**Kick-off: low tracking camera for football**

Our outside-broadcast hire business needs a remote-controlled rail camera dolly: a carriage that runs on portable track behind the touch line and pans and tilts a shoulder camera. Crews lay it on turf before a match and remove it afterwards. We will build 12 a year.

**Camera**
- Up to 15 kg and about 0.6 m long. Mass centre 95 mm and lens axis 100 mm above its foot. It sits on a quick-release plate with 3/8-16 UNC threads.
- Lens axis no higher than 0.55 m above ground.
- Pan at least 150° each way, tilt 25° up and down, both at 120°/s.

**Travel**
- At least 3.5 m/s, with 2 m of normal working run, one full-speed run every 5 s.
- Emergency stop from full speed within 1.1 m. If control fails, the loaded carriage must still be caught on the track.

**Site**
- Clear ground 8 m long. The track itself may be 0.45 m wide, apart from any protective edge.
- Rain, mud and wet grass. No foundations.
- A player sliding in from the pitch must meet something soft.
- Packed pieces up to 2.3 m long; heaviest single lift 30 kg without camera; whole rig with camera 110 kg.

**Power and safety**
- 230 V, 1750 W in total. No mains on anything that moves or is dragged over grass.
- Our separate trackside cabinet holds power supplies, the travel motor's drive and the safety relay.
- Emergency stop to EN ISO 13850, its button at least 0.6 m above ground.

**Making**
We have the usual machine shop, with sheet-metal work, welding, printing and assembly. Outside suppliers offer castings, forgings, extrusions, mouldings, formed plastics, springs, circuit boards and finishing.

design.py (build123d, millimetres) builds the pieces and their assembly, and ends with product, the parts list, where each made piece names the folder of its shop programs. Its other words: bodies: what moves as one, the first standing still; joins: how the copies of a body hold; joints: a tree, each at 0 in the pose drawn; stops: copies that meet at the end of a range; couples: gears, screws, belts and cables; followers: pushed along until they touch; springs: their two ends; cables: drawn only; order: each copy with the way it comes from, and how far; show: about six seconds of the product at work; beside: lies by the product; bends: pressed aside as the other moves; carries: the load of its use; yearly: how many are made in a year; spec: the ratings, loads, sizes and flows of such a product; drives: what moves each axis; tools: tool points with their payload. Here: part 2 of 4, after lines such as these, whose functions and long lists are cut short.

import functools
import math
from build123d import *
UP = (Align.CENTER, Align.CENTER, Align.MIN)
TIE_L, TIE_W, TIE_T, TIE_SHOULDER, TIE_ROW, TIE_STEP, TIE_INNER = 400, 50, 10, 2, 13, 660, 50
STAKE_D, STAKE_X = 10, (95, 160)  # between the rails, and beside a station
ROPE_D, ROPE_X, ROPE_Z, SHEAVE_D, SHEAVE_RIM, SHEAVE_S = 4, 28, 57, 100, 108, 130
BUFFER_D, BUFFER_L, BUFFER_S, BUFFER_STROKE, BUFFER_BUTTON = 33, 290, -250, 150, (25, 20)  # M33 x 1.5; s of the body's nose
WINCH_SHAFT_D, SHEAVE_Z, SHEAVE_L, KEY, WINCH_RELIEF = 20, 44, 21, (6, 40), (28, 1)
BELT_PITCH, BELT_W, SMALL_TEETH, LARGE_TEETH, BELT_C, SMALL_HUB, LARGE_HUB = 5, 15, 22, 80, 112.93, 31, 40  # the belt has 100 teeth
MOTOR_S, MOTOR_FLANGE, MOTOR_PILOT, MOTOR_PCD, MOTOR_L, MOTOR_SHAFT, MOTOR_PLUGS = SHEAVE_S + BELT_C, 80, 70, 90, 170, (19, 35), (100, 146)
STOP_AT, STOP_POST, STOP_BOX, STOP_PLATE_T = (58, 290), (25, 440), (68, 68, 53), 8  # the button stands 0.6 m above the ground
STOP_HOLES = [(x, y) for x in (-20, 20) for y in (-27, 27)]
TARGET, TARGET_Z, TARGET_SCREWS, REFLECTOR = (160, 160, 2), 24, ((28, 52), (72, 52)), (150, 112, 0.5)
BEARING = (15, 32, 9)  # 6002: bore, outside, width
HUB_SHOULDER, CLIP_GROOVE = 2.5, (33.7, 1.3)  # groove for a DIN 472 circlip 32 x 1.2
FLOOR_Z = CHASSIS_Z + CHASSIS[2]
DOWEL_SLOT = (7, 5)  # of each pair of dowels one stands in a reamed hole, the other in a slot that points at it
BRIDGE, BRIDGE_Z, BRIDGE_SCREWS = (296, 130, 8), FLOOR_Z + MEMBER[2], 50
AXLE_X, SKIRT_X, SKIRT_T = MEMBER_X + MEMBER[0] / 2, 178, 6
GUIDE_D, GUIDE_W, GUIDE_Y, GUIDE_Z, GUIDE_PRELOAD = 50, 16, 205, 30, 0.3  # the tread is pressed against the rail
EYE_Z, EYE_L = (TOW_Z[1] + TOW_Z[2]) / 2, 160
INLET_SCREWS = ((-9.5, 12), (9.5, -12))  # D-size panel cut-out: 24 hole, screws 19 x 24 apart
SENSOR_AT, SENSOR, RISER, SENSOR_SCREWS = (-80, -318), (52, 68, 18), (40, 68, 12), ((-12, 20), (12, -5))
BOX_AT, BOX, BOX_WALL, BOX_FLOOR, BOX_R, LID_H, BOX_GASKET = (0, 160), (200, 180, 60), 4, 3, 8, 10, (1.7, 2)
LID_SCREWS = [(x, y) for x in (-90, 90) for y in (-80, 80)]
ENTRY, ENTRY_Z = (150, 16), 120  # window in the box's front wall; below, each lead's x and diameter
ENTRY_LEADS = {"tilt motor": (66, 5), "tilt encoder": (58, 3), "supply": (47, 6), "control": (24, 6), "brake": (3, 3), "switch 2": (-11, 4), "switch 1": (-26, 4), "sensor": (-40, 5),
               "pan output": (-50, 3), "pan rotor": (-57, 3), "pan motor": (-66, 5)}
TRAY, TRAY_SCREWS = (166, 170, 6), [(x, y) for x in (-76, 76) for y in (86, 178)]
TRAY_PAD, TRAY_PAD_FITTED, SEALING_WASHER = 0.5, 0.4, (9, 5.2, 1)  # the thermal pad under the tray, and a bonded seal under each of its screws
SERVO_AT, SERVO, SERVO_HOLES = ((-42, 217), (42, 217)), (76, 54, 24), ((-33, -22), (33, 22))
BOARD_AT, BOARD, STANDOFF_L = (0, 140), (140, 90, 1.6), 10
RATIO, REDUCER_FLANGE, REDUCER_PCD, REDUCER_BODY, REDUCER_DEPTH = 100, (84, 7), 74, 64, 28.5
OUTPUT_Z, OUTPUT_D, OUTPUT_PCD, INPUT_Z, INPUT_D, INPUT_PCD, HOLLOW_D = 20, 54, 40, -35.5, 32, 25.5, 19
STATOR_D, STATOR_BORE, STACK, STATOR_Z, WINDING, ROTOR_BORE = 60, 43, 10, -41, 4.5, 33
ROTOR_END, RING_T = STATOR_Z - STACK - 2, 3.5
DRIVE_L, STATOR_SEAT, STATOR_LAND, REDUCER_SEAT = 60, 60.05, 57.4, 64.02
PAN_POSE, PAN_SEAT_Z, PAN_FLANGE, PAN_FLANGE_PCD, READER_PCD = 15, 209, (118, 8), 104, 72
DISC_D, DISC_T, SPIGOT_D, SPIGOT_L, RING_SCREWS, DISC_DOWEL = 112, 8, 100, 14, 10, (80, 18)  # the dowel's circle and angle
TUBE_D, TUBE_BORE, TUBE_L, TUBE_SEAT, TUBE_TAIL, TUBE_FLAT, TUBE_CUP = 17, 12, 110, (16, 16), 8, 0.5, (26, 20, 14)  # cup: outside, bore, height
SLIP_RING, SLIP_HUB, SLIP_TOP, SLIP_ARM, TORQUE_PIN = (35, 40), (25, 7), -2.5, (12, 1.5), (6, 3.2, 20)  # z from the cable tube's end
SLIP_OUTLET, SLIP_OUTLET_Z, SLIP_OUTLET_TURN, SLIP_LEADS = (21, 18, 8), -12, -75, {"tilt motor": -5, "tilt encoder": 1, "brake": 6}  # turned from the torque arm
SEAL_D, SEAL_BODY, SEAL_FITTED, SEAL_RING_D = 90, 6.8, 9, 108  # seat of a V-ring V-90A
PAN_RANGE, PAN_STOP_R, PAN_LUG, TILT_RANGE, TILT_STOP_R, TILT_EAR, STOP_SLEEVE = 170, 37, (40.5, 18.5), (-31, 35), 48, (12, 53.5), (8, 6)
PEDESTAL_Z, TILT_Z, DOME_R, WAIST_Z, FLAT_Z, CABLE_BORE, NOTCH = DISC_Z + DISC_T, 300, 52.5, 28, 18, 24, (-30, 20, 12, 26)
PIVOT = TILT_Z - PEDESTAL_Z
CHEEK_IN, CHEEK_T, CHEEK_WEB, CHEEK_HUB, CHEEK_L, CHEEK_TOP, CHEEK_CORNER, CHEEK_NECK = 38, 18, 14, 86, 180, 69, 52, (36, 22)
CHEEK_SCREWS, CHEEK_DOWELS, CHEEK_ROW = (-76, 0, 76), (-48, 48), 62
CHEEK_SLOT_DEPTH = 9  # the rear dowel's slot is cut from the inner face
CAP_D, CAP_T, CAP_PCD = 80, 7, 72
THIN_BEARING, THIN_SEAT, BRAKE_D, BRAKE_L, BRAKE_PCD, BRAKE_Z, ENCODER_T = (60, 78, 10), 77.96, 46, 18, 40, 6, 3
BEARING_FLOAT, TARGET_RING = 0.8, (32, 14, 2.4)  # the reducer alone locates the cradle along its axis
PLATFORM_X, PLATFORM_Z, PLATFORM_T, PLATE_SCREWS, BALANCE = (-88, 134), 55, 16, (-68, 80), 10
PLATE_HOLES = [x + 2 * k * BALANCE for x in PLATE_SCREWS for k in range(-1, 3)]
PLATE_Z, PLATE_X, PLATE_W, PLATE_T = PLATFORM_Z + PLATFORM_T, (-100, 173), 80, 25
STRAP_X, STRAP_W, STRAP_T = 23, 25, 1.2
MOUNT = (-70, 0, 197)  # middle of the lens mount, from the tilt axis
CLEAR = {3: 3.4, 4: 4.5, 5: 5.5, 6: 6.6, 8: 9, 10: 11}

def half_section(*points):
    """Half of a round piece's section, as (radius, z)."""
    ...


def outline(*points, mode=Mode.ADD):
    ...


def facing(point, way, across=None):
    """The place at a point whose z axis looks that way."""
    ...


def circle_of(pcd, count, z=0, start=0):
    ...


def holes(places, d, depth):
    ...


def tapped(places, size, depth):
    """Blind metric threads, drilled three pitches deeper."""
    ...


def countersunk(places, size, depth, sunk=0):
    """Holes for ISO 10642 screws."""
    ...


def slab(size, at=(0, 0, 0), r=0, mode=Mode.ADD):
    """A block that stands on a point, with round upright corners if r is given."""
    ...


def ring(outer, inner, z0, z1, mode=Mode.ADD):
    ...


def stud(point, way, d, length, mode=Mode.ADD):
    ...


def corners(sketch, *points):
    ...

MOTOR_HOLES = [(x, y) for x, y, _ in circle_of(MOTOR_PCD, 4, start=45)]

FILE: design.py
# ---------------------------------------------------------------- pan and tilt head


def drive_bore():
    """Seats of the reducer and the stator, from the motor's end to the reducer's."""
    stator, land, seat, step = STATOR_SEAT / 2, STATOR_LAND / 2, REDUCER_SEAT / 2, -REDUCER_DEPTH - 1
    return [(stator + 0.5, -DRIVE_L), (stator, 0.5 - DRIVE_L), (stator, STATOR_Z), (land, STATOR_Z), (land, step), (seat, step), (seat, -0.5), (seat + 0.5, 0)]


PAN_FOOT = BRIDGE_Z + BRIDGE[2] - PAN_SEAT_Z


def make_pan_housing():
    r, (flange, t) = REDUCER_FLANGE[0] / 2, PAN_FLANGE
    with BuildPart() as housing:
        revolve(half_section(*drive_bore(), (r - 0.5, 0), (r, -0.5), (r, PAN_FOOT + t), (flange / 2, PAN_FOOT + t), (flange / 2, PAN_FOOT), (r - 0.03, PAN_FOOT), (r - 0.03, 1 - DRIVE_L), (r - 1, -DRIVE_L)), Axis.Z)
        tapped(circle_of(REDUCER_PCD, 12), 3, 10)
        holes(circle_of(PAN_FLANGE_PCD, 6, PAN_FOOT + t), CLEAR[5], t)
        tapped([facing(p, (0, 0, -1)) for p in circle_of(READER_PCD, 3, -DRIVE_L)], 3, 10)
    return housing.part


def make_rotor_sleeve():
    """Centred on the reducer's input; the motor's rotor is bonded on it."""
    bore, seat, pilot = HOLLOW_D / 2, (ROTOR_BORE - 0.04) / 2, INPUT_D / 2 + 0.01
    with BuildPart() as sleeve:
        revolve(half_section((bore, ROTOR_END), (seat - 0.4, ROTOR_END), (seat, ROTOR_END + 0.4), (seat, STATOR_Z + 2), (18.5, STATOR_Z + 2), (18.5, INPUT_Z + 2.5),
                             (pilot + 0.4, INPUT_Z + 2.5), (pilot, INPUT_Z + 2.1), (pilot, INPUT_Z), (bore, INPUT_Z)), Axis.Z)
        holes(circle_of(INPUT_PCD, 6, INPUT_Z), CLEAR[3], INPUT_Z - ROTOR_END)
    return sleeve.part


RING_PLACES = [facing((x, y, SPIGOT_L / 2), (x, y, 0)) for x, y, _ in circle_of(DISC_D, RING_SCREWS)]
RING_SUNK = 0.3


SEAL_Z, SEAL_SUNK, DISC_CEILING, DISC_TOP = OUTPUT_Z - SEAL_FITTED, 2, -0.6, DISC_T + SPIGOT_L - 0.5
PAN_LUG_W = 2 * PAN_STOP_R * math.sin(math.radians(180 - PAN_RANGE)) - STOP_SLEEVE[0]


def seal_ring_section():
    bore, r, (lug, top), low = REDUCER_BODY / 2 + 0.1, SEAL_RING_D / 2, PAN_LUG, REDUCER_FLANGE[1]
    return half_section((bore, low), (r, low), (r, SEAL_Z), (lug, SEAL_Z), (lug, top), (bore, top))


def make_seal_ring():
    """Lies on the pan reducer's flange, under its screws. The V-ring runs on it, and its lug ends the pan; z as in the joint drive."""
    with BuildPart() as seat:
        revolve(seal_ring_section(), Axis.Z)
        with BuildSketch(Plane.XY.offset(SEAL_Z)):
            Circle(SEAL_RING_D / 2)
            Rectangle(PAN_LUG_W, SEAL_RING_D, align=(Align.CENTER, Align.MAX), mode=Mode.SUBTRACT)
        extrude(amount=SEAL_FITTED, mode=Mode.SUBTRACT)
        for d, depth in ((CLEAR[3], SEAL_Z), (6, SEAL_SUNK)):
            holes(circle_of(REDUCER_PCD, 12, SEAL_Z, -PAN_POSE), d, depth)
    return seat.part


DISC_PIN = circle_of(DISC_DOWEL[0], 1, start=DISC_DOWEL[1])[0][:2]


def make_base_disc():
    """The bright disc under the pedestal; z = 0 is the reducer's output face. Its skirt carries the V-ring and hides the pan's stop."""
    r, spigot, top, pilot, skirt = DISC_D / 2, SPIGOT_D / 2 - 0.03, DISC_TOP, OUTPUT_D / 2 + 0.01, SEAL_D / 2
    with BuildPart() as disc:
        revolve(half_section((TUBE_D / 2, 1.6), (13, 1.6), (13, 0), (pilot, 0), (pilot, DISC_CEILING), (skirt - 3.5, DISC_CEILING), (skirt - 3.5, -7), (skirt - 0.3, -7), (skirt, -6.7), (skirt, 0),
                             (r - 0.5, 0), (r, 0.5), (r, DISC_T), (spigot, DISC_T), (spigot, top - 1), (spigot - 1, top), (30, top), (30, 6), (TUBE_D / 2, 6)), Axis.Z)
        holes(circle_of(OUTPUT_PCD, 12, 6), CLEAR[3], 6)
        tapped([Location((0, 0, DISC_T)) * place * Location((0, 0, spigot - r)) for place in RING_PLACES], 4, 9)
        holes([facing((0, PAN_STOP_R, DISC_CEILING), (0, 0, -1))], 5, 16 - STOP_SLEEVE[1])
        holes([(*DISC_PIN, top)], 5, 8)
    return disc.part


def cable_tube_section():
    r, bore, seat, shoulder, (cup, socket, high) = TUBE_D / 2 - 0.02, TUBE_BORE / 2, TUBE_SEAT[0] / 2 - 0.02, TUBE_SEAT[1] + TUBE_TAIL - TUBE_L, TUBE_CUP
    return half_section((bore, 0.3 - TUBE_L), (bore + 0.3, -TUBE_L), (seat - 0.5, -TUBE_L), (seat, 0.5 - TUBE_L), (seat, shoulder), (r, shoulder), (r, 0), (cup / 2, 0), (cup / 2, high),
                        (socket / 2 + 0.5, high), (socket / 2, high - 0.5), (socket / 2, 2), (bore + 1, 2), (bore, 1))


TUBE_FLAT_L = TUBE_TAIL + TUBE_SEAT[1] / 2


def make_cable_tube():
    """Keeps the tilt leads off the spinning shaft and holds the head's socket. The output encoder's ring is set against its shoulder and the slip ring against its end, each with a screw on its flat."""
    with BuildPart() as tube:
        revolve(cable_tube_section(), Axis.Z)
        slab((2, TUBE_D, TUBE_FLAT_L), (TUBE_SEAT[0] / 2 - TUBE_FLAT + 1, 0, -TUBE_L), mode=Mode.SUBTRACT)
    return tube.part


def pedestal_section():
    """An upright foot that sweeps into a dome about the tilt axis."""
    r, rise = DISC_D / 2, PIVOT - WAIST_Z
    sweep_r = (r * r + rise * rise - DOME_R ** 2) / (2 * (r - DOME_R))
    lean = math.atan2(rise, sweep_r - r)
    meet, crown = (DOME_R * math.cos(lean), PIVOT + DOME_R * math.sin(lean)), (16, PIVOT + math.sqrt(DOME_R ** 2 - 16 ** 2))
    with BuildSketch(Plane.XZ) as section:
        with BuildLine():
            Polyline(crown, (0, crown[1]), (0, PIVOT - 24), (CABLE_BORE / 2, PIVOT - 24), (CABLE_BORE / 2, SPIGOT_L), (SPIGOT_D / 2, SPIGOT_L), (SPIGOT_D / 2, 0.5), (SPIGOT_D / 2 + 0.5, 0), (r, 0), (r, WAIST_Z))
            RadiusArc((r, WAIST_Z), meet, -sweep_r)
            RadiusArc(meet, crown, -DOME_R)
        make_face()
    return section.sketch


TILT_SEAT = facing((0, DRIVE_L / 2, 0), (0, 1, 0), (1, 0, 0))
BRAKE_SEAT = facing((0, -DRIVE_L / 2, 0), (0, -1, 0), (1, 0, 0))


def make_pedestal():
    far, near = (Location((0, 0, PIVOT)) * seat for seat in (TILT_SEAT, BRAKE_SEAT))
    with BuildPart() as pedestal:
        revolve(pedestal_section(), Axis.Z)
        for side in (-1, 1):
            slab((2 * DISC_D, DISC_D, DISC_D), (0, side * (DRIVE_L + DISC_D) / 2, FLAT_Z), mode=Mode.SUBTRACT)
        revolve(far * half_section(*drive_bore(), (0, 0), (0, -DRIVE_L)), Axis((0, 0, PIVOT), (0, 1, 0)), mode=Mode.SUBTRACT)
        with BuildSketch(Plane(near)):  # way for the leads, down to the cable bore
            with Locations((0, NOTCH[0])):
                SlotOverall(*NOTCH[1:3], rotation=90)
        extrude(amount=-NOTCH[3], mode=Mode.SUBTRACT)
        tapped([far * Location(p) for p in circle_of(REDUCER_PCD, 12, start=15)] + [near * Location(p) for p in circle_of(REDUCER_PCD, 6)], 3, 10)
        countersunk(RING_PLACES, 4, 7, RING_SUNK)
        holes([facing((*DISC_PIN, SPIGOT_L), (0, 0, -1))], 5.1, 9)
    return pedestal.part


BRAKE_HOLES = circle_of(BRAKE_PCD, 3, start=90)
BEARING_Z = CHEEK_IN - DRIVE_L / 2 + 1
LEAD_SLOT = (-29, 20, 8, 6.5)  # middle, length, width, depth
LEAD_Y, LEAD_BUSH = -23, (7.5, 6.5, 4)


def brake_housing_section():
    r, t, pilot, seat = TILT_EAR[1], REDUCER_FLANGE[1], STATOR_SEAT / 2 - 0.02, THIN_BEARING[0] / 2 - 0.01
    end, shoulder = BRAKE_Z + BRAKE_L, BEARING_Z - BEARING_FLOAT
    return half_section((7, 1.5), (28.5, 1.5), (28.5, -2), (pilot - 0.4, -2), (pilot, -1.6), (pilot, 0), (r, 0), (r, t), (seat + 2, t), (seat + 2, shoulder),
                        (seat, shoulder), (seat, end - 1), (seat - 1, end), (27, end), (27, BRAKE_Z), (7, BRAKE_Z))


def make_brake_housing():
    """Closes the motor's bore, holds the brake, and is the trunnion of the near cheek; the ear on its flange ends the tilt."""
    (d, t), (ear, reach) = REDUCER_FLANGE, TILT_EAR
    with BuildPart() as housing:
        revolve(brake_housing_section(), Axis.Z)
        with BuildSketch() as waste:
            Circle(reach + 1)
            Circle(d / 2, mode=Mode.SUBTRACT)
            Rectangle(ear, 2 * reach, align=(Align.CENTER, Align.MIN), mode=Mode.SUBTRACT)
            fillet(corners(waste, (-ear / 2, d / 2), (ear / 2, d / 2)), 3.2)
        extrude(amount=t, mode=Mode.SUBTRACT)
        holes(circle_of(REDUCER_PCD, 6, t), CLEAR[3], t)
        holes(circle_of(REDUCER_PCD, 6, t), 6, 3.4)
        holes([(x, y, BRAKE_Z) for x, y, _ in BRAKE_HOLES], 3, BRAKE_Z)
        with BuildSketch(Plane.XY.offset(-2)):  # way for the leads of brake and encoder
            with Locations((0, LEAD_SLOT[0])):
                SlotOverall(*LEAD_SLOT[1:3], rotation=90)
        extrude(amount=LEAD_SLOT[3], mode=Mode.SUBTRACT)
        holes([(0, LEAD_Y, BRAKE_Z)], LEAD_BUSH[0], BRAKE_Z)
    return housing.part


BRAKE_FACE = -DRIVE_L - BRAKE_Z
BRAKE_KEY, BRAKE_KEY_Z, BRAKE_SHAFT_END = (2, 6), BRAKE_FACE - 6, BRAKE_FACE - BRAKE_L + 0.5


def make_brake_shaft():
    """Turns the brake's disc and the encoder's magnet; z as in the joint drive."""
    pilot, back, end = HOLLOW_D / 2 - 0.01, ROTOR_END - RING_T, BRAKE_SHAFT_END
    with BuildPart() as shaft:
        revolve(half_section((0, ROTOR_END + 2), (pilot - 0.4, ROTOR_END + 2), (pilot, ROTOR_END + 1.6), (pilot, ROTOR_END), (16, ROTOR_END), (16, back), (5, back), (5, BRAKE_FACE),
                             (2.99, BRAKE_FACE), (2.99, end + 0.3), (2.7, end), (2.025, end), (2.025, end + 2), (0, end + 2)), Axis.Z)
        holes(circle_of(INPUT_PCD, 6, ROTOR_END), CLEAR[3], RING_T)
        with BuildSketch(Plane.YZ.offset(1.8)):  # DIN 6885 keyway
            with Locations((0, BRAKE_KEY_Z)):
                SlotOverall(BRAKE_KEY[1], BRAKE_KEY[0], rotation=90)
        extrude(amount=2, mode=Mode.SUBTRACT)
    return shaft.part


CAP_HOLES = circle_of(CAP_PCD, 4, start=45)
DRIVE_FACE, CHEEK_RECESS, BEARING_RELIEF = DRIVE_L / 2 + OUTPUT_Z - CHEEK_IN, 81, 71


def cheek_blank(rear):
    """A V on a round boss; y is up from the tilt axis, z outward from the platform's edge, and rear is the x of the dowel that stands in a slot."""
    half, (neck, neck_y) = CHEEK_L / 2, CHEEK_NECK
    with BuildSketch(mode=Mode.PRIVATE) as side:
        outline((-half, CHEEK_TOP), (-half, CHEEK_CORNER), (-neck, neck_y), (neck, neck_y), (half, CHEEK_CORNER), (half, CHEEK_TOP))
        Circle(CHEEK_HUB / 2)
        fillet(corners(side, (-neck, neck_y), (neck, neck_y)), 9)
        fillet([v for v in side.vertices() if abs(v.X) == half], 3)
    extrude(side.sketch, CHEEK_WEB)
    Cylinder(CHEEK_HUB / 2, CHEEK_T, align=UP)
    places = [(x, CHEEK_ROW, CHEEK_WEB) for x in CHEEK_SCREWS]
    holes(places, CLEAR[5], CHEEK_WEB)
    holes(places, 10, 5.4)
    holes([(x, CHEEK_ROW, CHEEK_WEB) for x in CHEEK_DOWELS], 5, CHEEK_WEB)
    with BuildSketch(mode=Mode.PRIVATE) as slot:
        with Locations((rear, CHEEK_ROW)):
            SlotOverall(*DOWEL_SLOT)
    extrude(slot.sketch, CHEEK_SLOT_DEPTH, mode=Mode.SUBTRACT)
    holes([(x, y, CHEEK_T) for x, y, _ in CAP_HOLES], 3, 8)


def make_drive_cheek():
    with BuildPart() as cheek:
        cheek_blank(CHEEK_DOWELS[0])
        ring(CHEEK_RECESS, 0, 0, DRIVE_FACE - 0.6, Mode.SUBTRACT)
        ring(OUTPUT_D + 0.02, 0, 0, DRIVE_FACE, Mode.SUBTRACT)
        holes([(0, 0, CHEEK_T)], 26, CHEEK_T)
        holes(circle_of(OUTPUT_PCD, 12, CHEEK_T, 15), CLEAR[3], CHEEK_T)
    return cheek.part


TILT_STOP_GAP = math.asin((TILT_EAR[0] + STOP_SLEEVE[0]) / 2 / TILT_STOP_R)
TILT_STOPS = [(TILT_STOP_R * math.sin(t), TILT_STOP_R * math.cos(t)) for t in (-math.radians(end) - math.copysign(TILT_STOP_GAP, end) for end in TILT_RANGE)]


def make_bearing_cheek():
    with BuildPart() as cheek:
        cheek_blank(CHEEK_DOWELS[1])
        r, depth = THIN_SEAT / 2, THIN_BEARING[2] + 1
        revolve(half_section((0, 0), (r + 0.5, 0), (r, 0.5), (r, depth), (0, depth)), Axis.Z, mode=Mode.SUBTRACT)
        ring(BEARING_RELIEF, 0, 0, THIN_BEARING[2] + 1.6, Mode.SUBTRACT)
        holes([(0, 0, CHEEK_T)], 62, CHEEK_T)
        holes([facing((x, y, 0), (0, 0, -1)) for x, y in TILT_STOPS], 5, 9)
    return cheek.part


def make_cheek_cap():
    r = CAP_D / 2
    with BuildPart() as cap:
        revolve(half_section((0, 5), (TARGET_RING[0] / 2 + 0.05, 5), (TARGET_RING[0] / 2 + 0.05, 4), (30, 4), (30, 0), (r, 0), (r, CAP_T - 2), (r - 1, CAP_T - 1), (31, CAP_T - 1), (29, CAP_T + 0.5), (0, CAP_T + 0.5)), Axis.Z)
        countersunk([(x, y, CAP_T - 1) for x, y, _ in circle_of(CAP_PCD, 4, start=45)], 3, CAP_T)
    return cap.part


def make_platform():
    """Both 3/8-16 UNC screws lie clear of the pedestal, where a key reaches them; with the plate's holes their slots balance it over 80. The strap lies in the groove."""
    front, rear = PLATFORM_X
    with BuildPart() as platform:
        slab((rear - front, 2 * CHEEK_IN, PLATFORM_T), ((front + rear) / 2, 0, 0), 4)
        for width, depth in ((10, PLATFORM_T), (17, 6)):
            with BuildSketch(mode=Mode.PRIVATE) as slots:
                with Locations(*[(x, 0) for x in PLATE_SCREWS]):
                    SlotCenterToCenter(2 * BALANCE, width)
            extrude(slots.sketch, depth, mode=Mode.SUBTRACT)
        slab((STRAP_W + 1, 3 * CHEEK_IN, 2), (STRAP_X, 0, PLATFORM_T - 2), mode=Mode.SUBTRACT)
        slab((rear, 3 * CHEEK_IN, 3), (CHEEK_L / 2 + 6 + rear / 2, 0, PLATFORM_T - 3), mode=Mode.SUBTRACT)
        edge = lambda xs: [facing((x, side * CHEEK_IN, CHEEK_ROW - PLATFORM_Z), (0, side, 0)) for side in (-1, 1) for x in xs]
        tapped(edge(CHEEK_SCREWS), 5, 14)
        holes(edge(CHEEK_DOWELS), 5, 10)
    return platform.part


# ---------------------------------------------------------------- standard parts

CAP_HEAD = {3: 5.5, 4: 7, 5: 8.5, 6: 10, 8: 13, 10: 16}
BUTTON_HEAD = {3: 5.7, 4: 7.6, 5: 9.5, 6: 10.5, 8: 14, 10: 17.5}
NUT = {3: (5.5, 4), 4: (7, 5), 5: (8, 6.2), 6: (10, 7), 8: (13, 9.2), 12: (18, 14.4)}
WASHER = {6: (6.4, 12, 1.6), 8: (8.4, 21, 4), 10: (10.5, 20, 2), 12: (13, 24, 2.5)}
PLAIN_NUT = (16, 8.4)  # M10


def hexagon(flats, z0, z1, mode=Mode.ADD):
    with BuildSketch(Plane.XY.offset(z0), mode=Mode.PRIVATE) as plan:
        RegularPolygon(flats / 2, 6, major_radius=False)
    extrude(plan.sketch, z1 - z0, mode=mode)


@functools.cache
def make_screw(kind, d, length):
    r, tip = d / 2, min(0.12 * d, 0.6)
    if kind == "ISO4762":
        w = CAP_HEAD[d] / 2
        head = [(r, 0), (w, 0), (w, 0.9 * d), (w - 0.1 * d, d), (0, d)]
    elif kind == "ISO7380":
        w = BUTTON_HEAD[d] / 2
        head = [(r, 0), (w, 0), (w, 0.08 * d), (0.9 * w, 0.22 * d), (0.7 * w, 0.4 * d), (0.4 * w, 0.55 * d), (0, 0.55 * d)]
    else:
        head = [(r, -0.62 * d), (1.12 * d, 0), (0, 0)]
    with BuildPart() as screw:
        revolve(half_section((0, -length), (r - tip, -length), (r, tip - length), *head), Axis.Z)
        hexagon((0.8 if kind == "ISO4762" else 0.6) * d, head[-1][1] - 0.42 * d, head[-1][1], Mode.SUBTRACT)
    return screw.part


def make_lock_nut(d):
    flats, height = NUT[d]
    with BuildPart() as nut:
        hexagon(flats, 0, 0.75 * height)
        ring(0.92 * flats, 0, 0, height)
        ring(d, 0, 0, height, Mode.SUBTRACT)
    return nut.part


@functools.cache
def make_ring(outer, inner, length, low=0):
    """Washers, magnets, switches, bushes, threaded rod and the rings of the thin bearing."""
    with BuildPart() as part:
        ring(outer, inner, low, low + length)
    return part.part


def make_bearing_ring(outer):
    bore, outside, width = BEARING
    with BuildPart() as race:
        if outer:
            ring(outside, 20.5, 0, width)
            ring(21, 18.5, 3, width - 3)
        else:
            ring(20.4, bore, 0, width)
            ring(21, 18.2, 2.8, width - 2.8, Mode.SUBTRACT)
    return race.part


def make_dowel(d, length):
    with BuildPart() as pin:
        ring(d, 0, 0, length)
        chamfer(pin.edges().filter_by(GeomType.CIRCLE), 0.5)
    return pin.part


def make_set_screw(d, length):
    """From its socket down."""
    with BuildPart() as screw:
        revolve(half_section((0, -length), (0.38 * d, -length), (d / 2, 0.12 * d - length), (d / 2, 0), (0, 0)), Axis.Z)
        hexagon(d / 2, -0.46 * d, 0, Mode.SUBTRACT)
    return screw.part


@functools.cache
def make_hex_bolt():
    """M6 x 25."""
    with BuildPart() as bolt:
        revolve(half_section((0, -25), (2.4, -25), (3, -24.4), (3, 0), (0, 0)), Axis.Z)
        hexagon(NUT[6][0], 0, 4)
    return bolt.part


@functools.cache
def make_stake():
    """z = 0 is the underside of its head."""
    d = STAKE_D
    with BuildPart() as stake:
        revolve(half_section((0, -TIE_T), (d / 2, -TIE_T), (d / 2, 0), (d, 0), (d, 3), (d - 3, 5), (0, 5)), Axis.Z)
    return stake.part


def make_washer(d):
    bore, outer, t = WASHER[d]
    return make_ring(outer, bore, t)


def make_key(size):
    """DIN 6885 A, lying along z with its floor on x = 0."""
    with BuildPart() as key:
        with BuildSketch(Plane.YZ):
            SlotOverall(size[1], size[0], rotation=90)
        extrude(amount=size[0])
    return key.part


def make_circlip():
    outer = CLIP_GROOVE[0] / 2
    with BuildPart() as clip:
        with BuildSketch():
            Circle(outer)
            with Locations((0, -0.6)):
                Circle(outer - 2.6, mode=Mode.SUBTRACT)
            with Locations((-5.5, -12.9), (5.5, -12.9)):
                Circle(2.6)
                Circle(1.25, mode=Mode.SUBTRACT)
            Rectangle(6.6, 2 * outer, align=(Align.CENTER, Align.MAX), mode=Mode.SUBTRACT)
        extrude(amount=1.2)
    return clip.part


@functools.cache
def make_standoff():
    with BuildPart() as standoff:
        hexagon(5.5, 0, STANDOFF_L)
        holes([(0, 0, STANDOFF_L)], 3, STANDOFF_L)
    return standoff.part


def make_gland(bore):
    """M16 x 1.5, closed on its cable."""
    with BuildPart() as gland:
        revolve(half_section((0, -8), (8, -8), (8, 0), (7.6, 0), (7.6, 5.5), (10.6, 5.5), (10.6, 19), (7.6, 25), (0, 25)), Axis.Z)
        hexagon(19, 0, 3.5)
        ring(bore, 0, -8, 25, Mode.SUBTRACT)
    return gland.part


@functools.cache
def make_deck_screw():
    with BuildPart() as screw:
        revolve(half_section((0, -16), (3, -16), (3, 0), (6, 0), (6, 2), (3, 4), (2.5, 8), (0, 8)), Axis.Z)
        with BuildSketch(Plane.XZ):
            with Locations((0, 8.5)):
                SlotOverall(20, 9)
        extrude(amount=1.2, both=True)
    return screw.part


@functools.cache
def make_deck_washer():
    with BuildPart() as washer:
        revolve(half_section((3.2, 0), (16, 0), (16, 1), (8, 3), (3.2, 3)), Axis.Z)
    return washer.part


def make_buffer():
    """The shock absorber's threaded body; its nose is z = 0, and the rod comes out toward -z."""
    with BuildPart() as body:
        ring(BUFFER_D, 0, 0, BUFFER_L)
        chamfer(body.edges().filter_by(GeomType.CIRCLE), 1)
        ring(12.2, 0, 0, 15, Mode.SUBTRACT)
        ring(20.2, 0, 15, BUFFER_STROKE + 30, Mode.SUBTRACT)
    return body.part


def make_buffer_rod():
    """Button, rod and piston, which the spring inside the body holds out."""
    r, face = BUFFER_BUTTON[0] / 2, -BUFFER_STROKE - BUFFER_BUTTON[1]
    with BuildPart() as rod:
        revolve(half_section((0, face), (r - 2, face), (r, face + 2), (r, -BUFFER_STROKE), (6, -BUFFER_STROKE), (6, 15), (10, 15), (10, 25), (0, 25)), Axis.Z)
    return rod.part


# ---------------------------------------------------------------- bought drive parts


@functools.cache
def make_guide_roller():
    with BuildPart() as roller:
        ring(GUIDE_D, 16.6, 0.5, GUIDE_W - 0.5)
        fillet(roller.edges().filter_by(GeomType.CIRCLE).sort_by(SortBy.RADIUS)[-2:], 2)
    return roller.part


@functools.cache
def make_follower_stud():
    """Cam follower KR 13; z = 0 is its shoulder, and the M5 stud points to +z."""
    with BuildPart() as stud:
        revolve(half_section((0, -9.8), (4.5, -9.8), (4.5, -9), (3, -9), (3, -0.8), (4.5, -0.8), (4.5, 0), (2.5, 0), (2.5, 13), (0, 13)), Axis.Z)
    return stud.part


def make_rope_eye():
    """Thimble, dead end and two grips; the eye lies about z, and the rope leaves along x."""
    with BuildPart() as eye:
        ring(19, 6.2, -4.9, 4.9)
        with BuildSketch(Plane.XY.offset(-2.5)):
            outline((3, 9), (34, 4), (34, -4), (3, -9))
            outline((0, 3.2), (4, 3.2), (22, 0), (4, -3.2), (0, -3.2), mode=Mode.SUBTRACT)
        extrude(amount=5)
        for y, length in ((0, EYE_L - 32), (3.6, EYE_L - 44)):
            with Locations(facing((32, y, 0), (1, 0, 0))):
                Cylinder(ROPE_D / 2, length, align=UP)
        for x in (62, 128):
            slab((24, 15, 9), (x, 1.8, -4.5), 5)
            with Locations((x - 6, 1.8, 4.5), (x + 6, 1.8, 4.5)):
                Cylinder(3.5, 3.5, align=UP)
    return eye.part


def pitch_radius(teeth):
    return teeth * BELT_PITCH / (2 * math.pi)


def make_pulley(teeth, bore, hub, key):
    """HTD 5M; the hub's end lies on z = 0 and the belt's middle on z = 18."""
    r = pitch_radius(teeth) - 0.572
    with BuildPart() as pulley:
        with BuildSketch(Plane.XY.offset(9.5)):
            Circle(r)
            with PolarLocations(r, teeth):
                SlotOverall(4.4, 3.3, mode=Mode.SUBTRACT)
        extrude(amount=17)
        ring(hub, 0, 0, 8)
        for z in (8, 26.5):
            ring(2 * r + 5, 0, z, z + 1.5)
        ring(bore, 0, 0, 28, Mode.SUBTRACT)
        reach = bore / 2 + key / 2 - 0.2
        slab((reach, key, 28), (reach / 2, 0, 0), mode=Mode.SUBTRACT)
        holes([facing((0, hub / 2, 4), (0, 1, 0))], 5, hub / 2)
    return pulley.part


def make_belt():
    large, small = pitch_radius(LARGE_TEETH), pitch_radius(SMALL_TEETH)
    lean = math.asin((large - small) / BELT_C)
    with BuildPart() as belt:
        with BuildSketch():
            for grow, mode in ((1.168, Mode.ADD), (-0.572, Mode.SUBTRACT)):
                a, b = [((r + grow) * math.cos(lean), y + (r + grow) * math.sin(lean)) for r, y in ((large, 0), (small, BELT_C))]
                with BuildLine():
                    Line(a, b)
                    ThreePointArc(b, (0, BELT_C + small + grow), (-b[0], b[1]))
                    Line((-b[0], b[1]), (-a[0], a[1]))
                    ThreePointArc((-a[0], a[1]), (0, -large - grow), a)
                make_face(mode=mode)
        extrude(amount=BELT_W / 2, both=True)
    return belt.part


def make_winch_motor():
    """The flange's face lies on z = 0, and the shaft points down."""
    with BuildPart() as motor:
        slab((MOTOR_FLANGE, MOTOR_FLANGE, 8), r=4)
        with BuildSketch(Plane.XY.offset(8)) as frame:
            Rectangle(MOTOR_FLANGE, MOTOR_FLANGE)
            chamfer(frame.vertices(), 28)
        extrude(amount=MOTOR_L - 33)
        ring(MOTOR_FLANGE - 6, 0, MOTOR_L - 25, MOTOR_L)  # encoder cover, above the brake
        ring(MOTOR_PILOT, 0, -3, 0)
        ring(MOTOR_SHAFT[0] + 0.4, 0, -3, 40, Mode.SUBTRACT)
        holes([(x, y, 8) for x, y in MOTOR_HOLES], CLEAR[6], 8)
        for z in MOTOR_PLUGS:
            slab((20, 20, 16), (0, MOTOR_FLANGE / 2 + 5, z), 3)
    return motor.part


def make_winch_motor_shaft():
    d, length = MOTOR_SHAFT
    with BuildPart() as shaft:
        ring(d, 0, -length, 39.8)
        slab((KEY[0], KEY[0], 25), (d / 2 - 0.5, 0, 2 - length))  # its key
    return shaft.part


def make_stop_box():
    with BuildPart() as box:
        slab(STOP_BOX, r=6)
        fillet(box.edges().group_by(Axis.Z)[-1], 3)
        slab((STOP_BOX[0] + 2, STOP_BOX[1] + 2, 1), (0, 0, 30), mode=Mode.SUBTRACT)  # seam of the lid
        slab((STOP_BOX[0] - 2, STOP_BOX[1] - 2, 1), (0, 0, 30), 5)
        stud((0, STOP_BOX[1] / 2, 15), (0, 1, 0), 19, 20)  # cable gland
        holes([facing((x, y, 0), (0, 0, -1)) for x, y in STOP_HOLES], 4, 10)
    return box.part


def make_stop_button():
    """The collar seats on the box's lid."""
    with BuildPart() as button:
        ring(40, 0, 20, 39)
        fillet(button.edges().sort_by(Axis.Z)[-1], 9)
        ring(18, 0, 11, 20)
        ring(29.5, 0, 0, 11)
    return button.part


@functools.cache
def make_panel_nut(d, flats, height=5):
    with BuildPart() as nut:
        hexagon(flats, 0, height)
        ring(d, 0, 0, height, Mode.SUBTRACT)
    return nut.part


def make_winch_socket(d, coupling):
    """A panel socket, by its thread behind the panel and its coupling's in front."""
    r, c = d / 2, coupling / 2
    with BuildPart() as socket:
        revolve(half_section((0, -14), (r, -14), (r, 0), (c + 2, 0), (c + 2, 4), (c, 4), (c, 20), (c - 2, 20), (c - 2, 8), (0, 8)), Axis.Z)
    return socket.part


@functools.cache
def make_reducer_housing():
    d, t = REDUCER_FLANGE
    with BuildPart() as case:
        ring(REDUCER_BODY, 24.9, -REDUCER_DEPTH, OUTPUT_Z - 1)
        chamfer(case.edges().filter_by(GeomType.CIRCLE).sort_by(SortBy.RADIUS)[-2:], 0.8)
        ring(d, REDUCER_BODY - 2, 0, t)
        holes(circle_of(REDUCER_PCD, 12, t), 3.5, t)
        ring(OUTPUT_D + 0.9, 0, 2, OUTPUT_Z, Mode.SUBTRACT)  # the output turns in here, on its crossed rollers
    return case.part


@functools.cache
def make_reducer_output():
    with BuildPart() as disc:
        ring(OUTPUT_D, 24.9, 2.3, OUTPUT_Z)
        chamfer(disc.edges().filter_by(GeomType.CIRCLE), 0.3)
        holes(circle_of(OUTPUT_PCD, 12, OUTPUT_Z), 3, 4.5)
        holes([(0, 0, OUTPUT_Z)], 29, 1)  # seat of the shaft's seal
    return disc.part


@functools.cache
def make_reducer_input():
    with BuildPart() as shaft:
        ring(24, HOLLOW_D, INPUT_Z, OUTPUT_Z + 1)
        ring(INPUT_D, HOLLOW_D, INPUT_Z, -REDUCER_DEPTH - 0.4)
        holes([facing(p, (0, 0, -1)) for p in circle_of(INPUT_PCD, 6, INPUT_Z)], 3, 4.5)
    return shaft.part


@functools.cache
def make_stator():
    low = STATOR_Z - STACK
    with BuildPart() as stator:
        ring(STATOR_D, STATOR_BORE, low, STATOR_Z)
        ring(STATOR_D - 3.6, STATOR_BORE + 2.6, low - WINDING, STATOR_Z + WINDING)
        with Locations((0, 0, low + STACK / 2)):
            with PolarLocations(STATOR_BORE / 2, 18):
                Box(2.4, 1.2, STACK, mode=Mode.SUBTRACT)  # slot mouths between the teeth
        ring(55, STATOR_BORE + 3, low - WINDING - 1.2, low - WINDING)  # board of the Hall sensors
    return stator.part


@functools.cache
def make_rotor():
    r = STATOR_BORE / 2 - 0.6
    with BuildPart() as rotor:
        ring(2 * r, ROTOR_BORE, ROTOR_END, STATOR_Z + 2)
        with Locations((0, 0, STATOR_Z - STACK / 2)):
            with PolarLocations(r, 20):
                Box(4.8, 0.5, STACK + 4, mode=Mode.SUBTRACT)  # between the magnets
    return rotor.part


def make_motor_ring():
    with BuildPart() as disc:
        ring(41, HOLLOW_D, ROTOR_END - RING_T, ROTOR_END)
        holes(circle_of(INPUT_PCD, 6, ROTOR_END), CLEAR[3], RING_T)
    return disc.part


def make_pan_reader():
    """Reads the rotor's ring above it and the output's ring in its bore, and closes the pan housing."""
    with BuildPart() as reader:
        ring(82, 33, -DRIVE_L - 8, -DRIVE_L)
        ring(42, 34, -DRIVE_L, ROTOR_END - RING_T - 0.5)
        holes(circle_of(READER_PCD, 3, -DRIVE_L), CLEAR[3], 8)
        holes([(0, -26, -DRIVE_L)], 9, 8)
    return reader.part


def make_pan_output_ring():
    """z = 0 is the end of its hub, which has a set screw."""
    bore, length = TUBE_SEAT
    with BuildPart() as scale:
        ring(25, bore, 0, length / 2)
        ring(32, bore, length / 2, length)
        holes([facing((12.5, 0, length / 4), (1, 0, 0))], 3, 6)
    return scale.part

def make_slip_ring_hub():
    """z = 0 is the floor of its bore, where the turning leads come out."""
    (d, depth), low = SLIP_HUB, SLIP_TOP + 0.5
    with BuildPart() as hub:
        revolve(half_section((0, 0), (TUBE_SEAT[0] / 2, 0), (TUBE_SEAT[0] / 2, depth - 0.5), (TUBE_SEAT[0] / 2 + 0.5, depth), (d / 2, depth), (d / 2, low),
                             (6, low), (6, SLIP_TOP - 4), (9, SLIP_TOP - 4), (9, SLIP_TOP - 36), (0, SLIP_TOP - 36)), Axis.Z)
        holes([facing((d / 2, 0, depth / 2), (1, 0, 0))], 3, 6)
    return hub.part


def make_slip_ring_body():
    """Rides on the hub's bearings; its forked arm, along x, only keeps it from turning."""
    (d, length), (wide, t), (reach, across, high), pin = SLIP_RING, SLIP_ARM, SLIP_OUTLET, READER_PCD / 2
    with BuildPart() as body:
        ring(d, 0, SLIP_TOP - length, SLIP_TOP)
        ring(12.1, 0, SLIP_TOP - 4, SLIP_TOP, Mode.SUBTRACT)
        ring(18.1, 0, SLIP_TOP - 36.1, SLIP_TOP - 3.9, Mode.SUBTRACT)
        with BuildSketch(Plane.XY.offset(SLIP_TOP)):
            outline((d / 2 - 4, -wide / 2), (pin + 5, -wide / 2), (pin + 5, wide / 2), (d / 2 - 4, wide / 2))
            with Locations((pin + 4, 0)):
                SlotCenterToCenter(10, TORQUE_PIN[0] + 0.2, mode=Mode.SUBTRACT)
        extrude(amount=t)
        with Locations(Location((0, 0, SLIP_OUTLET_Z), (0, 0, SLIP_OUTLET_TURN))):
            with Locations((reach, 0, 0)):
                Box(8, across, high, align=(Align.MAX, Align.CENTER, Align.CENTER))  # potted outlet of the standing leads
    return body.part


def make_pan_seal():
    """The V-ring is stretched onto the base disc's skirt."""
    r, lip = SEAL_D / 2, -SEAL_FITTED - 1
    with BuildPart() as seal:
        revolve(half_section((r - 1.2, 0), (r + 3, 0), (r + 6, -3.5), (r + 6, -6), (r + 2.5, -6.2), (r + 6.5, lip + 1.6), (r + 6.5, lip), (r + 4.7, lip), (r, -SEAL_BODY), (r - 1.2, 0.3 - SEAL_BODY)), Axis.Z)
    return seal.part


def make_head_socket():
    with BuildPart() as socket:
        ring(TUBE_CUP[1] - 0.04, 0, 0, TUBE_CUP[2] - 2)
        holes([(0, 0, TUBE_CUP[2] - 2)], 14.2, 6.5)
    return socket.part


def make_head_plug():
    """Its nose floats, and finds the socket after the pedestal's spigot and dowel have engaged."""
    with BuildPart() as plug:
        revolve(half_section((0, -8), (6, -8), (7, -7), (7, 0), (CABLE_BORE / 2 - 0.02, 0), (CABLE_BORE / 2 - 0.02, 6), (0, 6)), Axis.Z)
    return plug.part


def make_brake_body():
    """Friction flange, armature and coil; z = 0 is its mounting face."""
    with BuildPart() as body:
        ring(BRAKE_D, 11.5, 0, BRAKE_L)
        ring(34, 0, 2, 4.7, Mode.SUBTRACT)
        holes([(x, y, BRAKE_L) for x, y, _ in BRAKE_HOLES], 3.2, BRAKE_L)
        holes([(0, -BRAKE_D / 2, BRAKE_L)], 8, BRAKE_L)  # where the leads come out
    return body.part


def make_brake_disc():
    with BuildPart() as disc:
        ring(33, 6, 2.1, 4.6)
        ring(10.5, 6, 0, 10)
        slab((4, BRAKE_KEY[0], 10), (2, 0, 0), mode=Mode.SUBTRACT)
    return disc.part


def make_tilt_encoder():
    """A sensor in its inner face looks at the magnet in the brake shaft; coils in its outer face read the copper target in the cap, which has no magnet."""
    with BuildPart() as board:
        ring(BRAKE_D, 0, 0, ENCODER_T)
        holes([(x, y, ENCODER_T) for x, y, _ in BRAKE_HOLES], 3.2, ENCODER_T)
        holes([(0, -BRAKE_D / 2, ENCODER_T)], 8, ENCODER_T)
    return board.part


# ---------------------------------------------------------------- bought electrics


def box_wall(z0, z1, inset=0, wall=BOX_WALL, mode=Mode.ADD):
    with BuildSketch(Plane.XY.offset(z0), mode=Mode.PRIVATE) as plan:
        for by, way in ((inset, Mode.ADD), (inset + wall, Mode.SUBTRACT)):
            RectangleRounded(BOX[0] - 2 * by, BOX[1] - 2 * by, BOX_R - by, mode=way)
    extrude(plan.sketch, z1 - z0, mode=mode)


def box_half(floor, height, at_z):
    """Floor, walls and the four corner posts."""
    slab((*BOX[:2], floor), (0, 0, at_z), BOX_R)
    box_wall(0, height)
    for x, y in LID_SCREWS:
        slab((14, 14, height), (x + math.copysign(1, x), y + math.copysign(1, y), 0), 5)


def make_electronics_box():
    with BuildPart() as box:
        box_half(BOX_FLOOR, BOX[2], 0)
        slab((ENTRY[0], 2 * BOX_WALL + 2, ENTRY[1]), (0, -BOX[1] / 2, ENTRY_Z - FLOOR_Z - ENTRY[1] / 2), mode=Mode.SUBTRACT)
        holes([(x, y, BOX[2]) for x, y in LID_SCREWS], 4, 12)
        holes([(x - BOX_AT[0], y - BOX_AT[1], BOX_FLOOR) for x, y in TRAY_SCREWS], CLEAR[5], BOX_FLOOR)
    return box.part


def make_box_lid():
    with BuildPart() as lid:
        box_half(BOX_FLOOR, LID_H, LID_H - BOX_FLOOR)
        box_wall(0, 0.8 * BOX_GASKET[1], 0.7, BOX_WALL - 1.4, Mode.SUBTRACT)
        holes([(x, y, LID_H) for x, y in LID_SCREWS], CLEAR[4], LID_H)
    return lid.part


def make_box_gasket():
    with BuildPart() as gasket:
        box_wall(0, BOX_GASKET[1], (BOX_WALL - BOX_GASKET[0]) / 2, BOX_GASKET[0])
    return gasket.part


def make_tray_pad():
    """Leads the tray's heat into the box, and seals the screws' holes in its floor."""
    with BuildPart() as pad:
        slab((*TRAY[:2], TRAY_PAD), (*BOX_AT, 0), 4)
        holes([(x, y, TRAY_PAD) for x, y in TRAY_SCREWS], CLEAR[5], TRAY_PAD)
    return pad.part


def make_cable_entry():
    """A split block that seals and grips leads which have their plugs on; z = 0 is the box's outer face."""
    with BuildPart() as block:
        slab((*ENTRY, BOX_WALL + 4), (0, 0, -BOX_WALL - 4))
        slab((ENTRY[0] + 8, ENTRY[1] + 8, 5), r=3)
        for x, d in ENTRY_LEADS.values():
            holes([(x, 0, 5)], d + 0.1, BOX_WALL + 9)
    return block.part


def make_earth_tag():
    with BuildPart() as tag:
        ring(8, 0, 0, 0.8)
        slab((12, 4, 0.8), (6, 0, 0))
        slab((8, 4, 4), (12, 0, 0))
        ring(4.3, 0, 0, 0.8, Mode.SUBTRACT)
    return tag.part


@functools.cache
def make_servo_drive():
    length, width, height = SERVO
    with BuildPart() as drive:
        slab((length, width, 4), r=3)
        slab((length - 20, width, height), r=2)
        for x in (-1, 1):
            slab((7, 26, 10), (x * (length / 2 - 7), -x * 6, 4))  # keyed sockets
        holes([(x, y, 4) for x, y in SERVO_HOLES], CLEAR[3], 4)
    return drive.part


def make_distance_sensor():
    with BuildPart() as sensor:
        slab(SENSOR, r=3)
        slab((SENSOR[0] - 8, 2, SENSOR[2] - 5), (0, -SENSOR[1] / 2, 2.5), mode=Mode.SUBTRACT)  # window
        holes([(x, y, SENSOR[2]) for x, y in SENSOR_SCREWS], CLEAR[4], SENSOR[2])
    return sensor.part


def make_reflector():
    with BuildPart() as foil:
        slab(REFLECTOR)
    return foil.part


def make_power_inlet():
    """The flange lies behind the panel, whose back is z = 0."""
    with BuildPart() as inlet:
        slab((26, 31, 4), (0, 0, -4), 3)
        ring(23.6, 0, -24, SKIRT_T)
        ring(18, 0, -12, SKIRT_T, Mode.SUBTRACT)
        slab((6, 3, 4), (0, 8.3, -2), mode=Mode.SUBTRACT)  # where the plug's latch catches
        holes([(x, y, 0) for x, y in INLET_SCREWS], 3.2, 4)
    return inlet.part


def make_power_plug():
    with BuildPart() as plug:
        revolve(half_section((0, -12), (9, -12), (9, SKIRT_T), (11.5, SKIRT_T), (11.5, 30), (13, 31), (13, 46), (11, 56), (6, 58), (0, 58)), Axis.Z)
        slab((7, 4, 22), (0, 12.5, 14), 1)  # slider of the latch
        slab((4, 2, 3), (0, 8.6, -1))
    return plug.part


def make_control_socket():
    with BuildPart() as socket:
        hexagon(19, -4, 0)
        ring(16, 0, -16, SKIRT_T)
        ring(12, 0, -4, SKIRT_T, Mode.SUBTRACT)
    return socket.part


def make_control_plug():
    with BuildPart() as plug:
        revolve(half_section((0, -3), (6, -3), (6, SKIRT_T), (7.5, SKIRT_T), (7.5, 36), (4.5, 48), (0, 48)), Axis.Z)
    return plug.part


# ---------------------------------------------------------------- camera outfit
# Drawn from the middle of the lens mount (2/3 inch B4 bayonet): x to the rear, z up

CAMERA_W, CAMERA_FOOT = 116, PLATE_Z + PLATE_T - MOUNT[2]
CAMERA_SIDE = ((0, 58), (30, 62), (74, 65), (126, 71), (195, 88), (217, 94), (296, 94), (309, 72), (322, -20), (324, -52), (318, -66), (316, CAMERA_FOOT), (199, CAMERA_FOOT),
               (161, -68), (74, -68), (48, -80), (25, CAMERA_FOOT), (-11, CAMERA_FOOT), (-8, -72), (0, -58))
CAMERA_DOOR = ((124, 68), (195, 84), (286, 86), (307, 69), (325, -22), (327, -50), (316, -63), (124, -63))
SHOULDER_PAD = ((45, -97), (62, -80), (80, -66), (158, -66), (180, -84), (193, -97), (176, -97), (150, -86), (88, -86), (62, -97))
CHEEK_PAD = ((121, 16), (136, 24), (149, 46), (153, 72), (138, 66), (130, 40), (121, 32))
HANDLE = ((8, 55), (8, 100), (-16, 104), (-16, 128), (226, 130), (226, 108), (190, 102), (176, 78), (132, 62), (160, 99), (56, 99), (46, 55))
WEDGE, WEDGE_X = (50, 30, 6), 8
FINDER_AT, FINDER_TILT, FINDER_D, FINDER_BAR, FINDER_BAR_W = (-78, -110, 94), 11, 62, (-16, 0, 116), 14
MIC_AT, MIC_D = (-228, 60, 112), 36
TRIAX_AT, TRIAX_WAY = (342, 0, 50), (math.sin(math.radians(34)), 0, -math.cos(math.radians(34)))
LENS_RINGS = {"Focus ring": (-196, -139, 88), "Zoom ring": (-122, -92, 68), "Iris ring": (-84, -68, 66)}  # front, rear, diameter
LENS_CORE = 56
TAG_AT, TAG_RUN = (226, 15, 43), (45, 0, 12)  # from the tilt axis
ALONG_LENS = facing((0, 0, 0), (1, 0, 0), (0, 1, 0))


def side_view(points, y0, y1, r=0, edge=0):
    """A shape seen from the side, from y0 to y1, with round corners and edges."""
    with BuildPart(mode=Mode.PRIVATE) as shape:
        with BuildSketch(Plane.XZ.offset(-y1)) as side:
            outline(*points)
            if r:
                fillet(side.vertices(), r)
        extrude(amount=y1 - y0)
        if edge:
            fillet([e for face in shape.faces().filter_by(Axis.Y) for e in face.edges()], edge)
    return shape.part


def make_camera():
    near, door = -CAMERA_W / 2, -CAMERA_W / 2 - 6
    with BuildPart() as camera:
        add(side_view(CAMERA_SIDE, near, -near, 7, 5))
        add(side_view(CAMERA_DOOR, door, near + 8, 8, 5))
        add(side_view(((193, 90), (196, 90), (178, -14), (148, -28), (120, -28), (120, -25), (147, -25), (175, -12)), door - 1, door + 1.2), mode=Mode.SUBTRACT)  # seams of the door
        add(side_view(((118, -41), (260, -35), (330, -24), (330, -26), (260, -37), (118, -43)), door - 1, door + 1.2), mode=Mode.SUBTRACT)
        add(side_view(((2, -22), (72, -22), (72, -24), (2, -24)), near - 1, near + 1), mode=Mode.SUBTRACT)
        add(side_view(HANDLE, -16, 16, 6, 4))
        stud((104, 0, 114), (1, 0, 0), 42, 66)  # grip
        for x in range(118, 146, 6):
            stud((x, 0, 114), (1, 0, 0), 45, 3)  # its ribs
        stud((122, 12, 84), (0, 1, 0), 26, 14)
        add(side_view(SHOULDER_PAD, near + 12, -near - 12, 2))
        add(side_view(CHEEK_PAD, door - 3, near + 2, 3, 2))
        add(side_view(((2, -46), (72, -46), (72, -56), (2, -56)), near - 1, near + 1.5), mode=Mode.SUBTRACT)  # recess of the toggle switches
        for x in (12, 25, 38, 51):
            stud((x, near + 2, -51), (0, -1, 0), 4, 6)
        for x, y, z, d in ((141, door, -56, 5), (118, near, 60, 11)):
            stud((x, y + 1, z), (0, -1, 0), d, 2.5)  # screws of the door and of the shoulder belt's lug
        stud((322, 25, 30), (1, 0, 0.3), 13, 22)  # plug of the rear lead
        stud((30, -16, 112), (0, -1, 0), 12, 5)
        slab((70, 60, 7), (258, 0, 91), 8)
        add(side_view(((300, 84), (338, 86), (356, 58), (330, 36), (304, 40)), -20, 20, 6, 3))  # swivel of the triax socket
        stud(TRIAX_AT, TRIAX_WAY, 26, 4)
        stud(Vector(TRIAX_AT) - Vector(TRIAX_WAY) * 10, TRIAX_WAY, 16, 14, Mode.SUBTRACT)
        stud((0, 0, 0), (-1, 0, 0), 66, 10)
        stud((-10, 0, 0), (1, 0, 0), 42, 12, Mode.SUBTRACT)
        slab((20, FINDER_BAR_W, FINDER_BAR_W), (FINDER_BAR[0] + 10, 0, FINDER_BAR[2] - FINDER_BAR_W / 2), mode=Mode.SUBTRACT)
        for x, z, d, length in ((20, -34, 6, 4), (36, -34, 6, 4), (51, -34, 6, 4), (20, -13, 7, 1.5), (36, -13, 7, 1.5), (51, -13, 7, 1.5), (17, -82, 18, 5), (267, -86, 19, 3), (289, -86, 19, 3), (214, -88, 5, 1)):
            stud((x, near + 1, z), (0, -1, 0), d, length + 1)  # switches, the menu dial, two sockets and a screw
        for x in (267, 289):
            stud((x, near - 3, -86), (0, 1, 0), 12, 6, Mode.SUBTRACT)
        for z in (5, 11, 17, 23):
            slab((16, 3, 2.5), (19, near, z), mode=Mode.SUBTRACT)  # loudspeaker
        for x, y, z, d in ((314, -36, 3, 14), (318, -36, -17, 16), (320, -30, -38, 12), (310, 25, 30, 14), (319, 25, -25, 20)):
            stud((x, y, z), (1, 0, 0), d, 16)
        slab(WEDGE, (WEDGE_X + 6, 0, CAMERA_FOOT - WEDGE[2] + 0.5), 3)
    return camera.part


def make_camera_plate():
    """Quick-release plate; z = 0 is its underside."""
    front, rear = PLATE_X
    with BuildPart() as plate:
        slab((rear - front, PLATE_W, PLATE_T - 6), ((front + rear) / 2, 0, 0), 5)
        slab((84, PLATE_W - 8, PLATE_T), (front + 46, 0, 0), 5)
        slab((40, PLATE_W - 8, PLATE_T), (rear - 22, 0, 0), 5)
        slab((WEDGE[0], WEDGE[1], 10), (WEDGE_X + 6 + MOUNT[0], 0, PLATE_T - WEDGE[2] + 0.4), 3, Mode.SUBTRACT)
        stud((rear, 0, 10), (1, 0, 0), 5, 19)
        stud((60, -PLATE_W / 2, 14), (0, 1, 0), 6, 14, Mode.SUBTRACT)
        holes([facing((x, 0, 0), (0, 0, -1)) for x in PLATE_HOLES], 9.525, 14)
    return plate.part


def make_release_lever():
    with BuildPart() as lever:
        add(side_view(((54, 10), (99, 10), (99, 21), (54, 22)), -PLATE_W / 2 - 7, -PLATE_W / 2, 3, 1.5))
        stud((60, -PLATE_W / 2, 14), (0, 1, 0), 6, 14)
    return lever.part


def make_plate_screw():
    with BuildPart() as screw:
        revolve(half_section((0, -22), (4.7625, -22), (4.7625, 0), (8, 0), (8, 4.5), (0, 4.5)), Axis.Z)
        hexagon(5, 1.5, 4.5, Mode.SUBTRACT)
    return screw.part


def make_lens():
    """z runs along the optical axis."""
    core = LENS_CORE / 2
    with BuildPart() as lens:
        revolve(half_section((0, 1.8), (21, 1.8), (21, -10), (31, -10), (31, -15), (27, -15), (27, -20), (32, -20), (32, -25), (22, -25), (22, -30), (27, -32), (27, -62), (34, -63), (34, -67.7),
                             (core, -67.7), (core, -84.3), (35, -84.3), (35, -91.7), (core, -91.7), (core, -122.3), (34, -122.3), (34, -138.7), (core, -138.7), (core, -196.3),
                             (46, -196.3), (46, -204), (43, -204), (43, -208), (47, -208), (47, -226), (41, -226), (40, -220), (20, -224), (0, -225)), Axis.Z)
        slab((22, 50, 36), (-28, -26, -63), 6)  # extender housing, on the near side
        stud((0, -30, -17.5), (0, -1, 0), 6, 12)
    return lens.part


def make_lens_ring(name):
    front, rear, d = LENS_RINGS[name]
    r, core = d / 2, LENS_CORE / 2 + 0.1
    cone = [(r, rear - 18), (34, rear)] if name == "Focus ring" else [(r, rear)]
    with BuildPart() as grip:
        revolve(half_section((core, front), (r, front), *cone, (core, rear)), Axis.Z)
        with Locations((0, 0, front + 3)):
            with PolarLocations(r, 36):
                Box(1.6, 2, cone[0][1] - front - 6, align=UP, mode=Mode.SUBTRACT)
    return grip.part


def make_lens_hood():
    with BuildPart() as hood:
        for wall, mode in ((0, Mode.ADD), (3, Mode.SUBTRACT)):
            for z, width, height, r in ((-273, 146, 122, 16), (-234, 134, 120, 26), (-226, 108, 108, 50)):
                with BuildSketch(Plane.XY.offset(z - wall * (z > -230))):
                    RectangleRounded(width - 2 * wall, height - 2 * wall, r - wall)
            loft(ruled=True, mode=mode)
        ring(106, 94, -226.5, -212)
        ring(94, 0, -230, -212, Mode.SUBTRACT)
    return hood.part


def make_lens_servo():
    """The grip that holds the lens's three motors; each pinion reaches its ring."""
    with BuildPart() as servo:
        add(side_view(((-200, -20), (-194, -56), (-150, -82), (-112, -84), (-66, -56), (-52, 0), (-66, 30), (-180, 26)), 47, 92, 20, 12))
        slab((12, 30, 16), (-130.5, 49, -8))
        for front, rear, d in LENS_RINGS.values():
            with Locations(facing((front + 0.5, d / 2 + 10.1, 0), (1, 0, 0))):
                Cylinder(10, 2, align=UP)
        for x in (-133, -113):
            stud((x, 62, -78), (0, 0, -1), 11, 24)
    return servo.part


FINDER = Location(FINDER_AT, (0, 90 + FINDER_TILT, 0))  # z runs from the elbow to the eye


def make_viewfinder():
    (x, y, z), (_, mic_y, mic_z) = FINDER_AT, MIC_AT
    with BuildPart() as finder:
        with Locations(FINDER):
            Cylinder(FINDER_D / 2, 88, align=UP)
            with Locations((0, 0, 78)):
                Cylinder(FINDER_D / 2 + 2.5, 10, align=UP)  # dioptre ring
                with PolarLocations(FINDER_D / 2 + 2.5, 30):
                    Box(2, 2.5, 7, align=UP, mode=Mode.SUBTRACT)
        revolve(FINDER * half_section((FINDER_D / 2 - 1, 38), (FINDER_D, 38), (FINDER_D, 39.5), (FINDER_D / 2 - 1, 39.5)), Axis(FINDER), mode=Mode.SUBTRACT)  # seam of the tube
        stud((x, y, z), (0, 1, 0), FINDER_D + 6, 70)
        add(side_view(((x - 30, z - 22), (x + 32, z - 24), (FINDER_BAR[0] - 0.5, z), (FINDER_BAR[0] - 0.5, z + 36), (x - 4, z + 36), (x - 30, z + 14)), y + 45, 38, 10, 6))
        slab((23, FINDER_BAR_W, FINDER_BAR_W), (FINDER_BAR[0] + 7.5, 0, FINDER_BAR[2] - FINDER_BAR_W / 2))  # square, so that it cannot turn
        stud((x + 10, mic_y, mic_z), (1, 0, 0), 34, 56)  # microphone clamp
        slab((40, 16, 14), (x + 36, 40, mic_z - 7))
        stud((x + 34, mic_y, mic_z + 14), (0, 0, 1), 14, 10)
        stud((x + 9, mic_y, mic_z), (1, 0, 0), 21, 58, Mode.SUBTRACT)
        stud((x, y, z), (0, -1, 0), FINDER_D + 6, FINDER_D / 2 + 3, Mode.SUBTRACT)
    return finder.part


def make_finder_elbow():
    """The mirror's cover, cut on the slant."""
    with BuildPart() as elbow:
        stud(FINDER_AT, (0, -1, 0), FINDER_D + 6, FINDER_D / 2 + 2)
        fillet(elbow.faces().sort_by(Axis.Y)[0].edges(), 4)
        split(bisect_by=Plane(Vector(FINDER_AT) + Vector(-9, -18, 0), z_dir=(1, 1.4, 0)))
    return elbow.part


def make_eyecup():
    with BuildPart() as cup:
        folds = [(r, 88 + 4 * k) for k, r in enumerate((35, 38, 34, 39, 35, 40, 36))]
        revolve(half_section((20, 88), *folds, (39, 124), (38, 150), (35, 150), (33, 120), (20, 108)), Axis.Z)
        split(bisect_by=Plane((0, 0, 134), z_dir=(-0.1, -0.36, -1)))
    return cup.part


def make_microphone():
    with BuildPart() as mic:
        revolve(half_section((0, 0), (MIC_D / 2 - 5, 0), (MIC_D / 2 - 1, 2), (MIC_D / 2, 7), (MIC_D / 2, 140), (10.5, 152), (10.5, 218), (0, 218)), Axis.Z)
    return mic.part


def make_triax_plug():
    with BuildPart() as plug:
        grips = [(r, 26 + 5 * k + dz) for k in range(6) for r, dz in ((10, 0), (10, 3.5), (9, 3.5), (9, 5))]
        revolve(half_section((0, -9), (8, -9), (8, 4), (11.5, 4), (11.5, 20), (10, 22), *grips, (7, 66), (0, 66)), Axis.Z)
    return plug.part


STRAP_AT, STRAP_Y = STRAP_X - MOUNT[0], CAMERA_W / 2


def make_strap():
    """Over the camera's back and through the platform's groove."""
    low, top = PLATE_Z - MOUNT[2] - 2, 68.7
    with BuildPart() as strap:
        with BuildSketch(Plane.YZ.offset(STRAP_AT)):
            for grow, mode in ((STRAP_T, Mode.ADD), (0, Mode.SUBTRACT)):
                with Locations((0, (top + low + STRAP_T) / 2)):
                    RectangleRounded(CAMERA_W + 2 * grow, top - low - STRAP_T + 2 * grow, 4 + grow, mode=mode)
        extrude(amount=STRAP_W / 2, both=True)
    return strap.part


def make_strap_tail():
    y, x = -STRAP_Y - STRAP_T, STRAP_AT
    with BuildPart() as tail:
        with BuildSketch(Plane.YZ.offset(x)):
            outline((y, -84), (y, -100), (y - 7, -135), (y - 7, -170), (y - 7 - STRAP_T, -170), (y - 7 - STRAP_T, -135), (y - STRAP_T, -100), (y - STRAP_T, -84))
        extrude(amount=STRAP_W / 2 - 1, both=True)
        split(bisect_by=Plane((x - 8, 0, -170), z_dir=(-1, 0, 1)))
    return tail.part


def make_ratchet():
    y, x = -STRAP_Y - STRAP_T, STRAP_AT + 3
    with BuildPart() as ratchet:
        add(side_view(((x - 20, -46), (x + 20, -46), (x + 20, 20), (x - 20, 20)), y - 24, y, 5, 3))
        for dx in (-9, 9):
            slab((12, 14, 9), (x + dx, y - 24, 2), 2, Mode.SUBTRACT)
        for dx in (-18, 18):
            with BuildSketch(Plane.YZ.offset(x + dx)):
                with Locations((y - 11, 36)):
                    SlotOverall(56, 20, rotation=90)
            extrude(amount=1.5, both=True)
        stud((x - 25, y - 12, 50), (1, 0, 0), 10, 50)  # spool
    return ratchet.part


def make_cable_tag():
    """Tape folded over the triax cable."""
    with BuildPart() as tag:
        add(side_view(((1, -3), (45, 9), (47, -75), (3, -79)), -0.4, 0.4))
        stud((0, 0, 0), TAG_RUN, 9, 46)
        stud((0, 0, 0), TAG_RUN, 8.05, 47, Mode.SUBTRACT)
    return tag.part


# ---------------------------------------------------------------- places

OVER = Location((0, 0, 0), (180, 0, 0))
TURNED = Location((0, 0, 0), (0, 0, 180))
X, Y, Z = (1, 0, 0), (0, 1, 0), (0, 0, 1)
NX, NY, NZ = (-1, 0, 0), (0, -1, 0), (0, 0, -1)
SIDES = (1, -1)


def at(x=0, y=0, z=0, turn=0):
    return Location((x, y, z), (0, 0, turn))


def on_top(points, z):
    return [at(p[0], p[1], z) for p in points]


def beneath(points, z):
    return [at(p[0], p[1], z) * OVER for p in points]
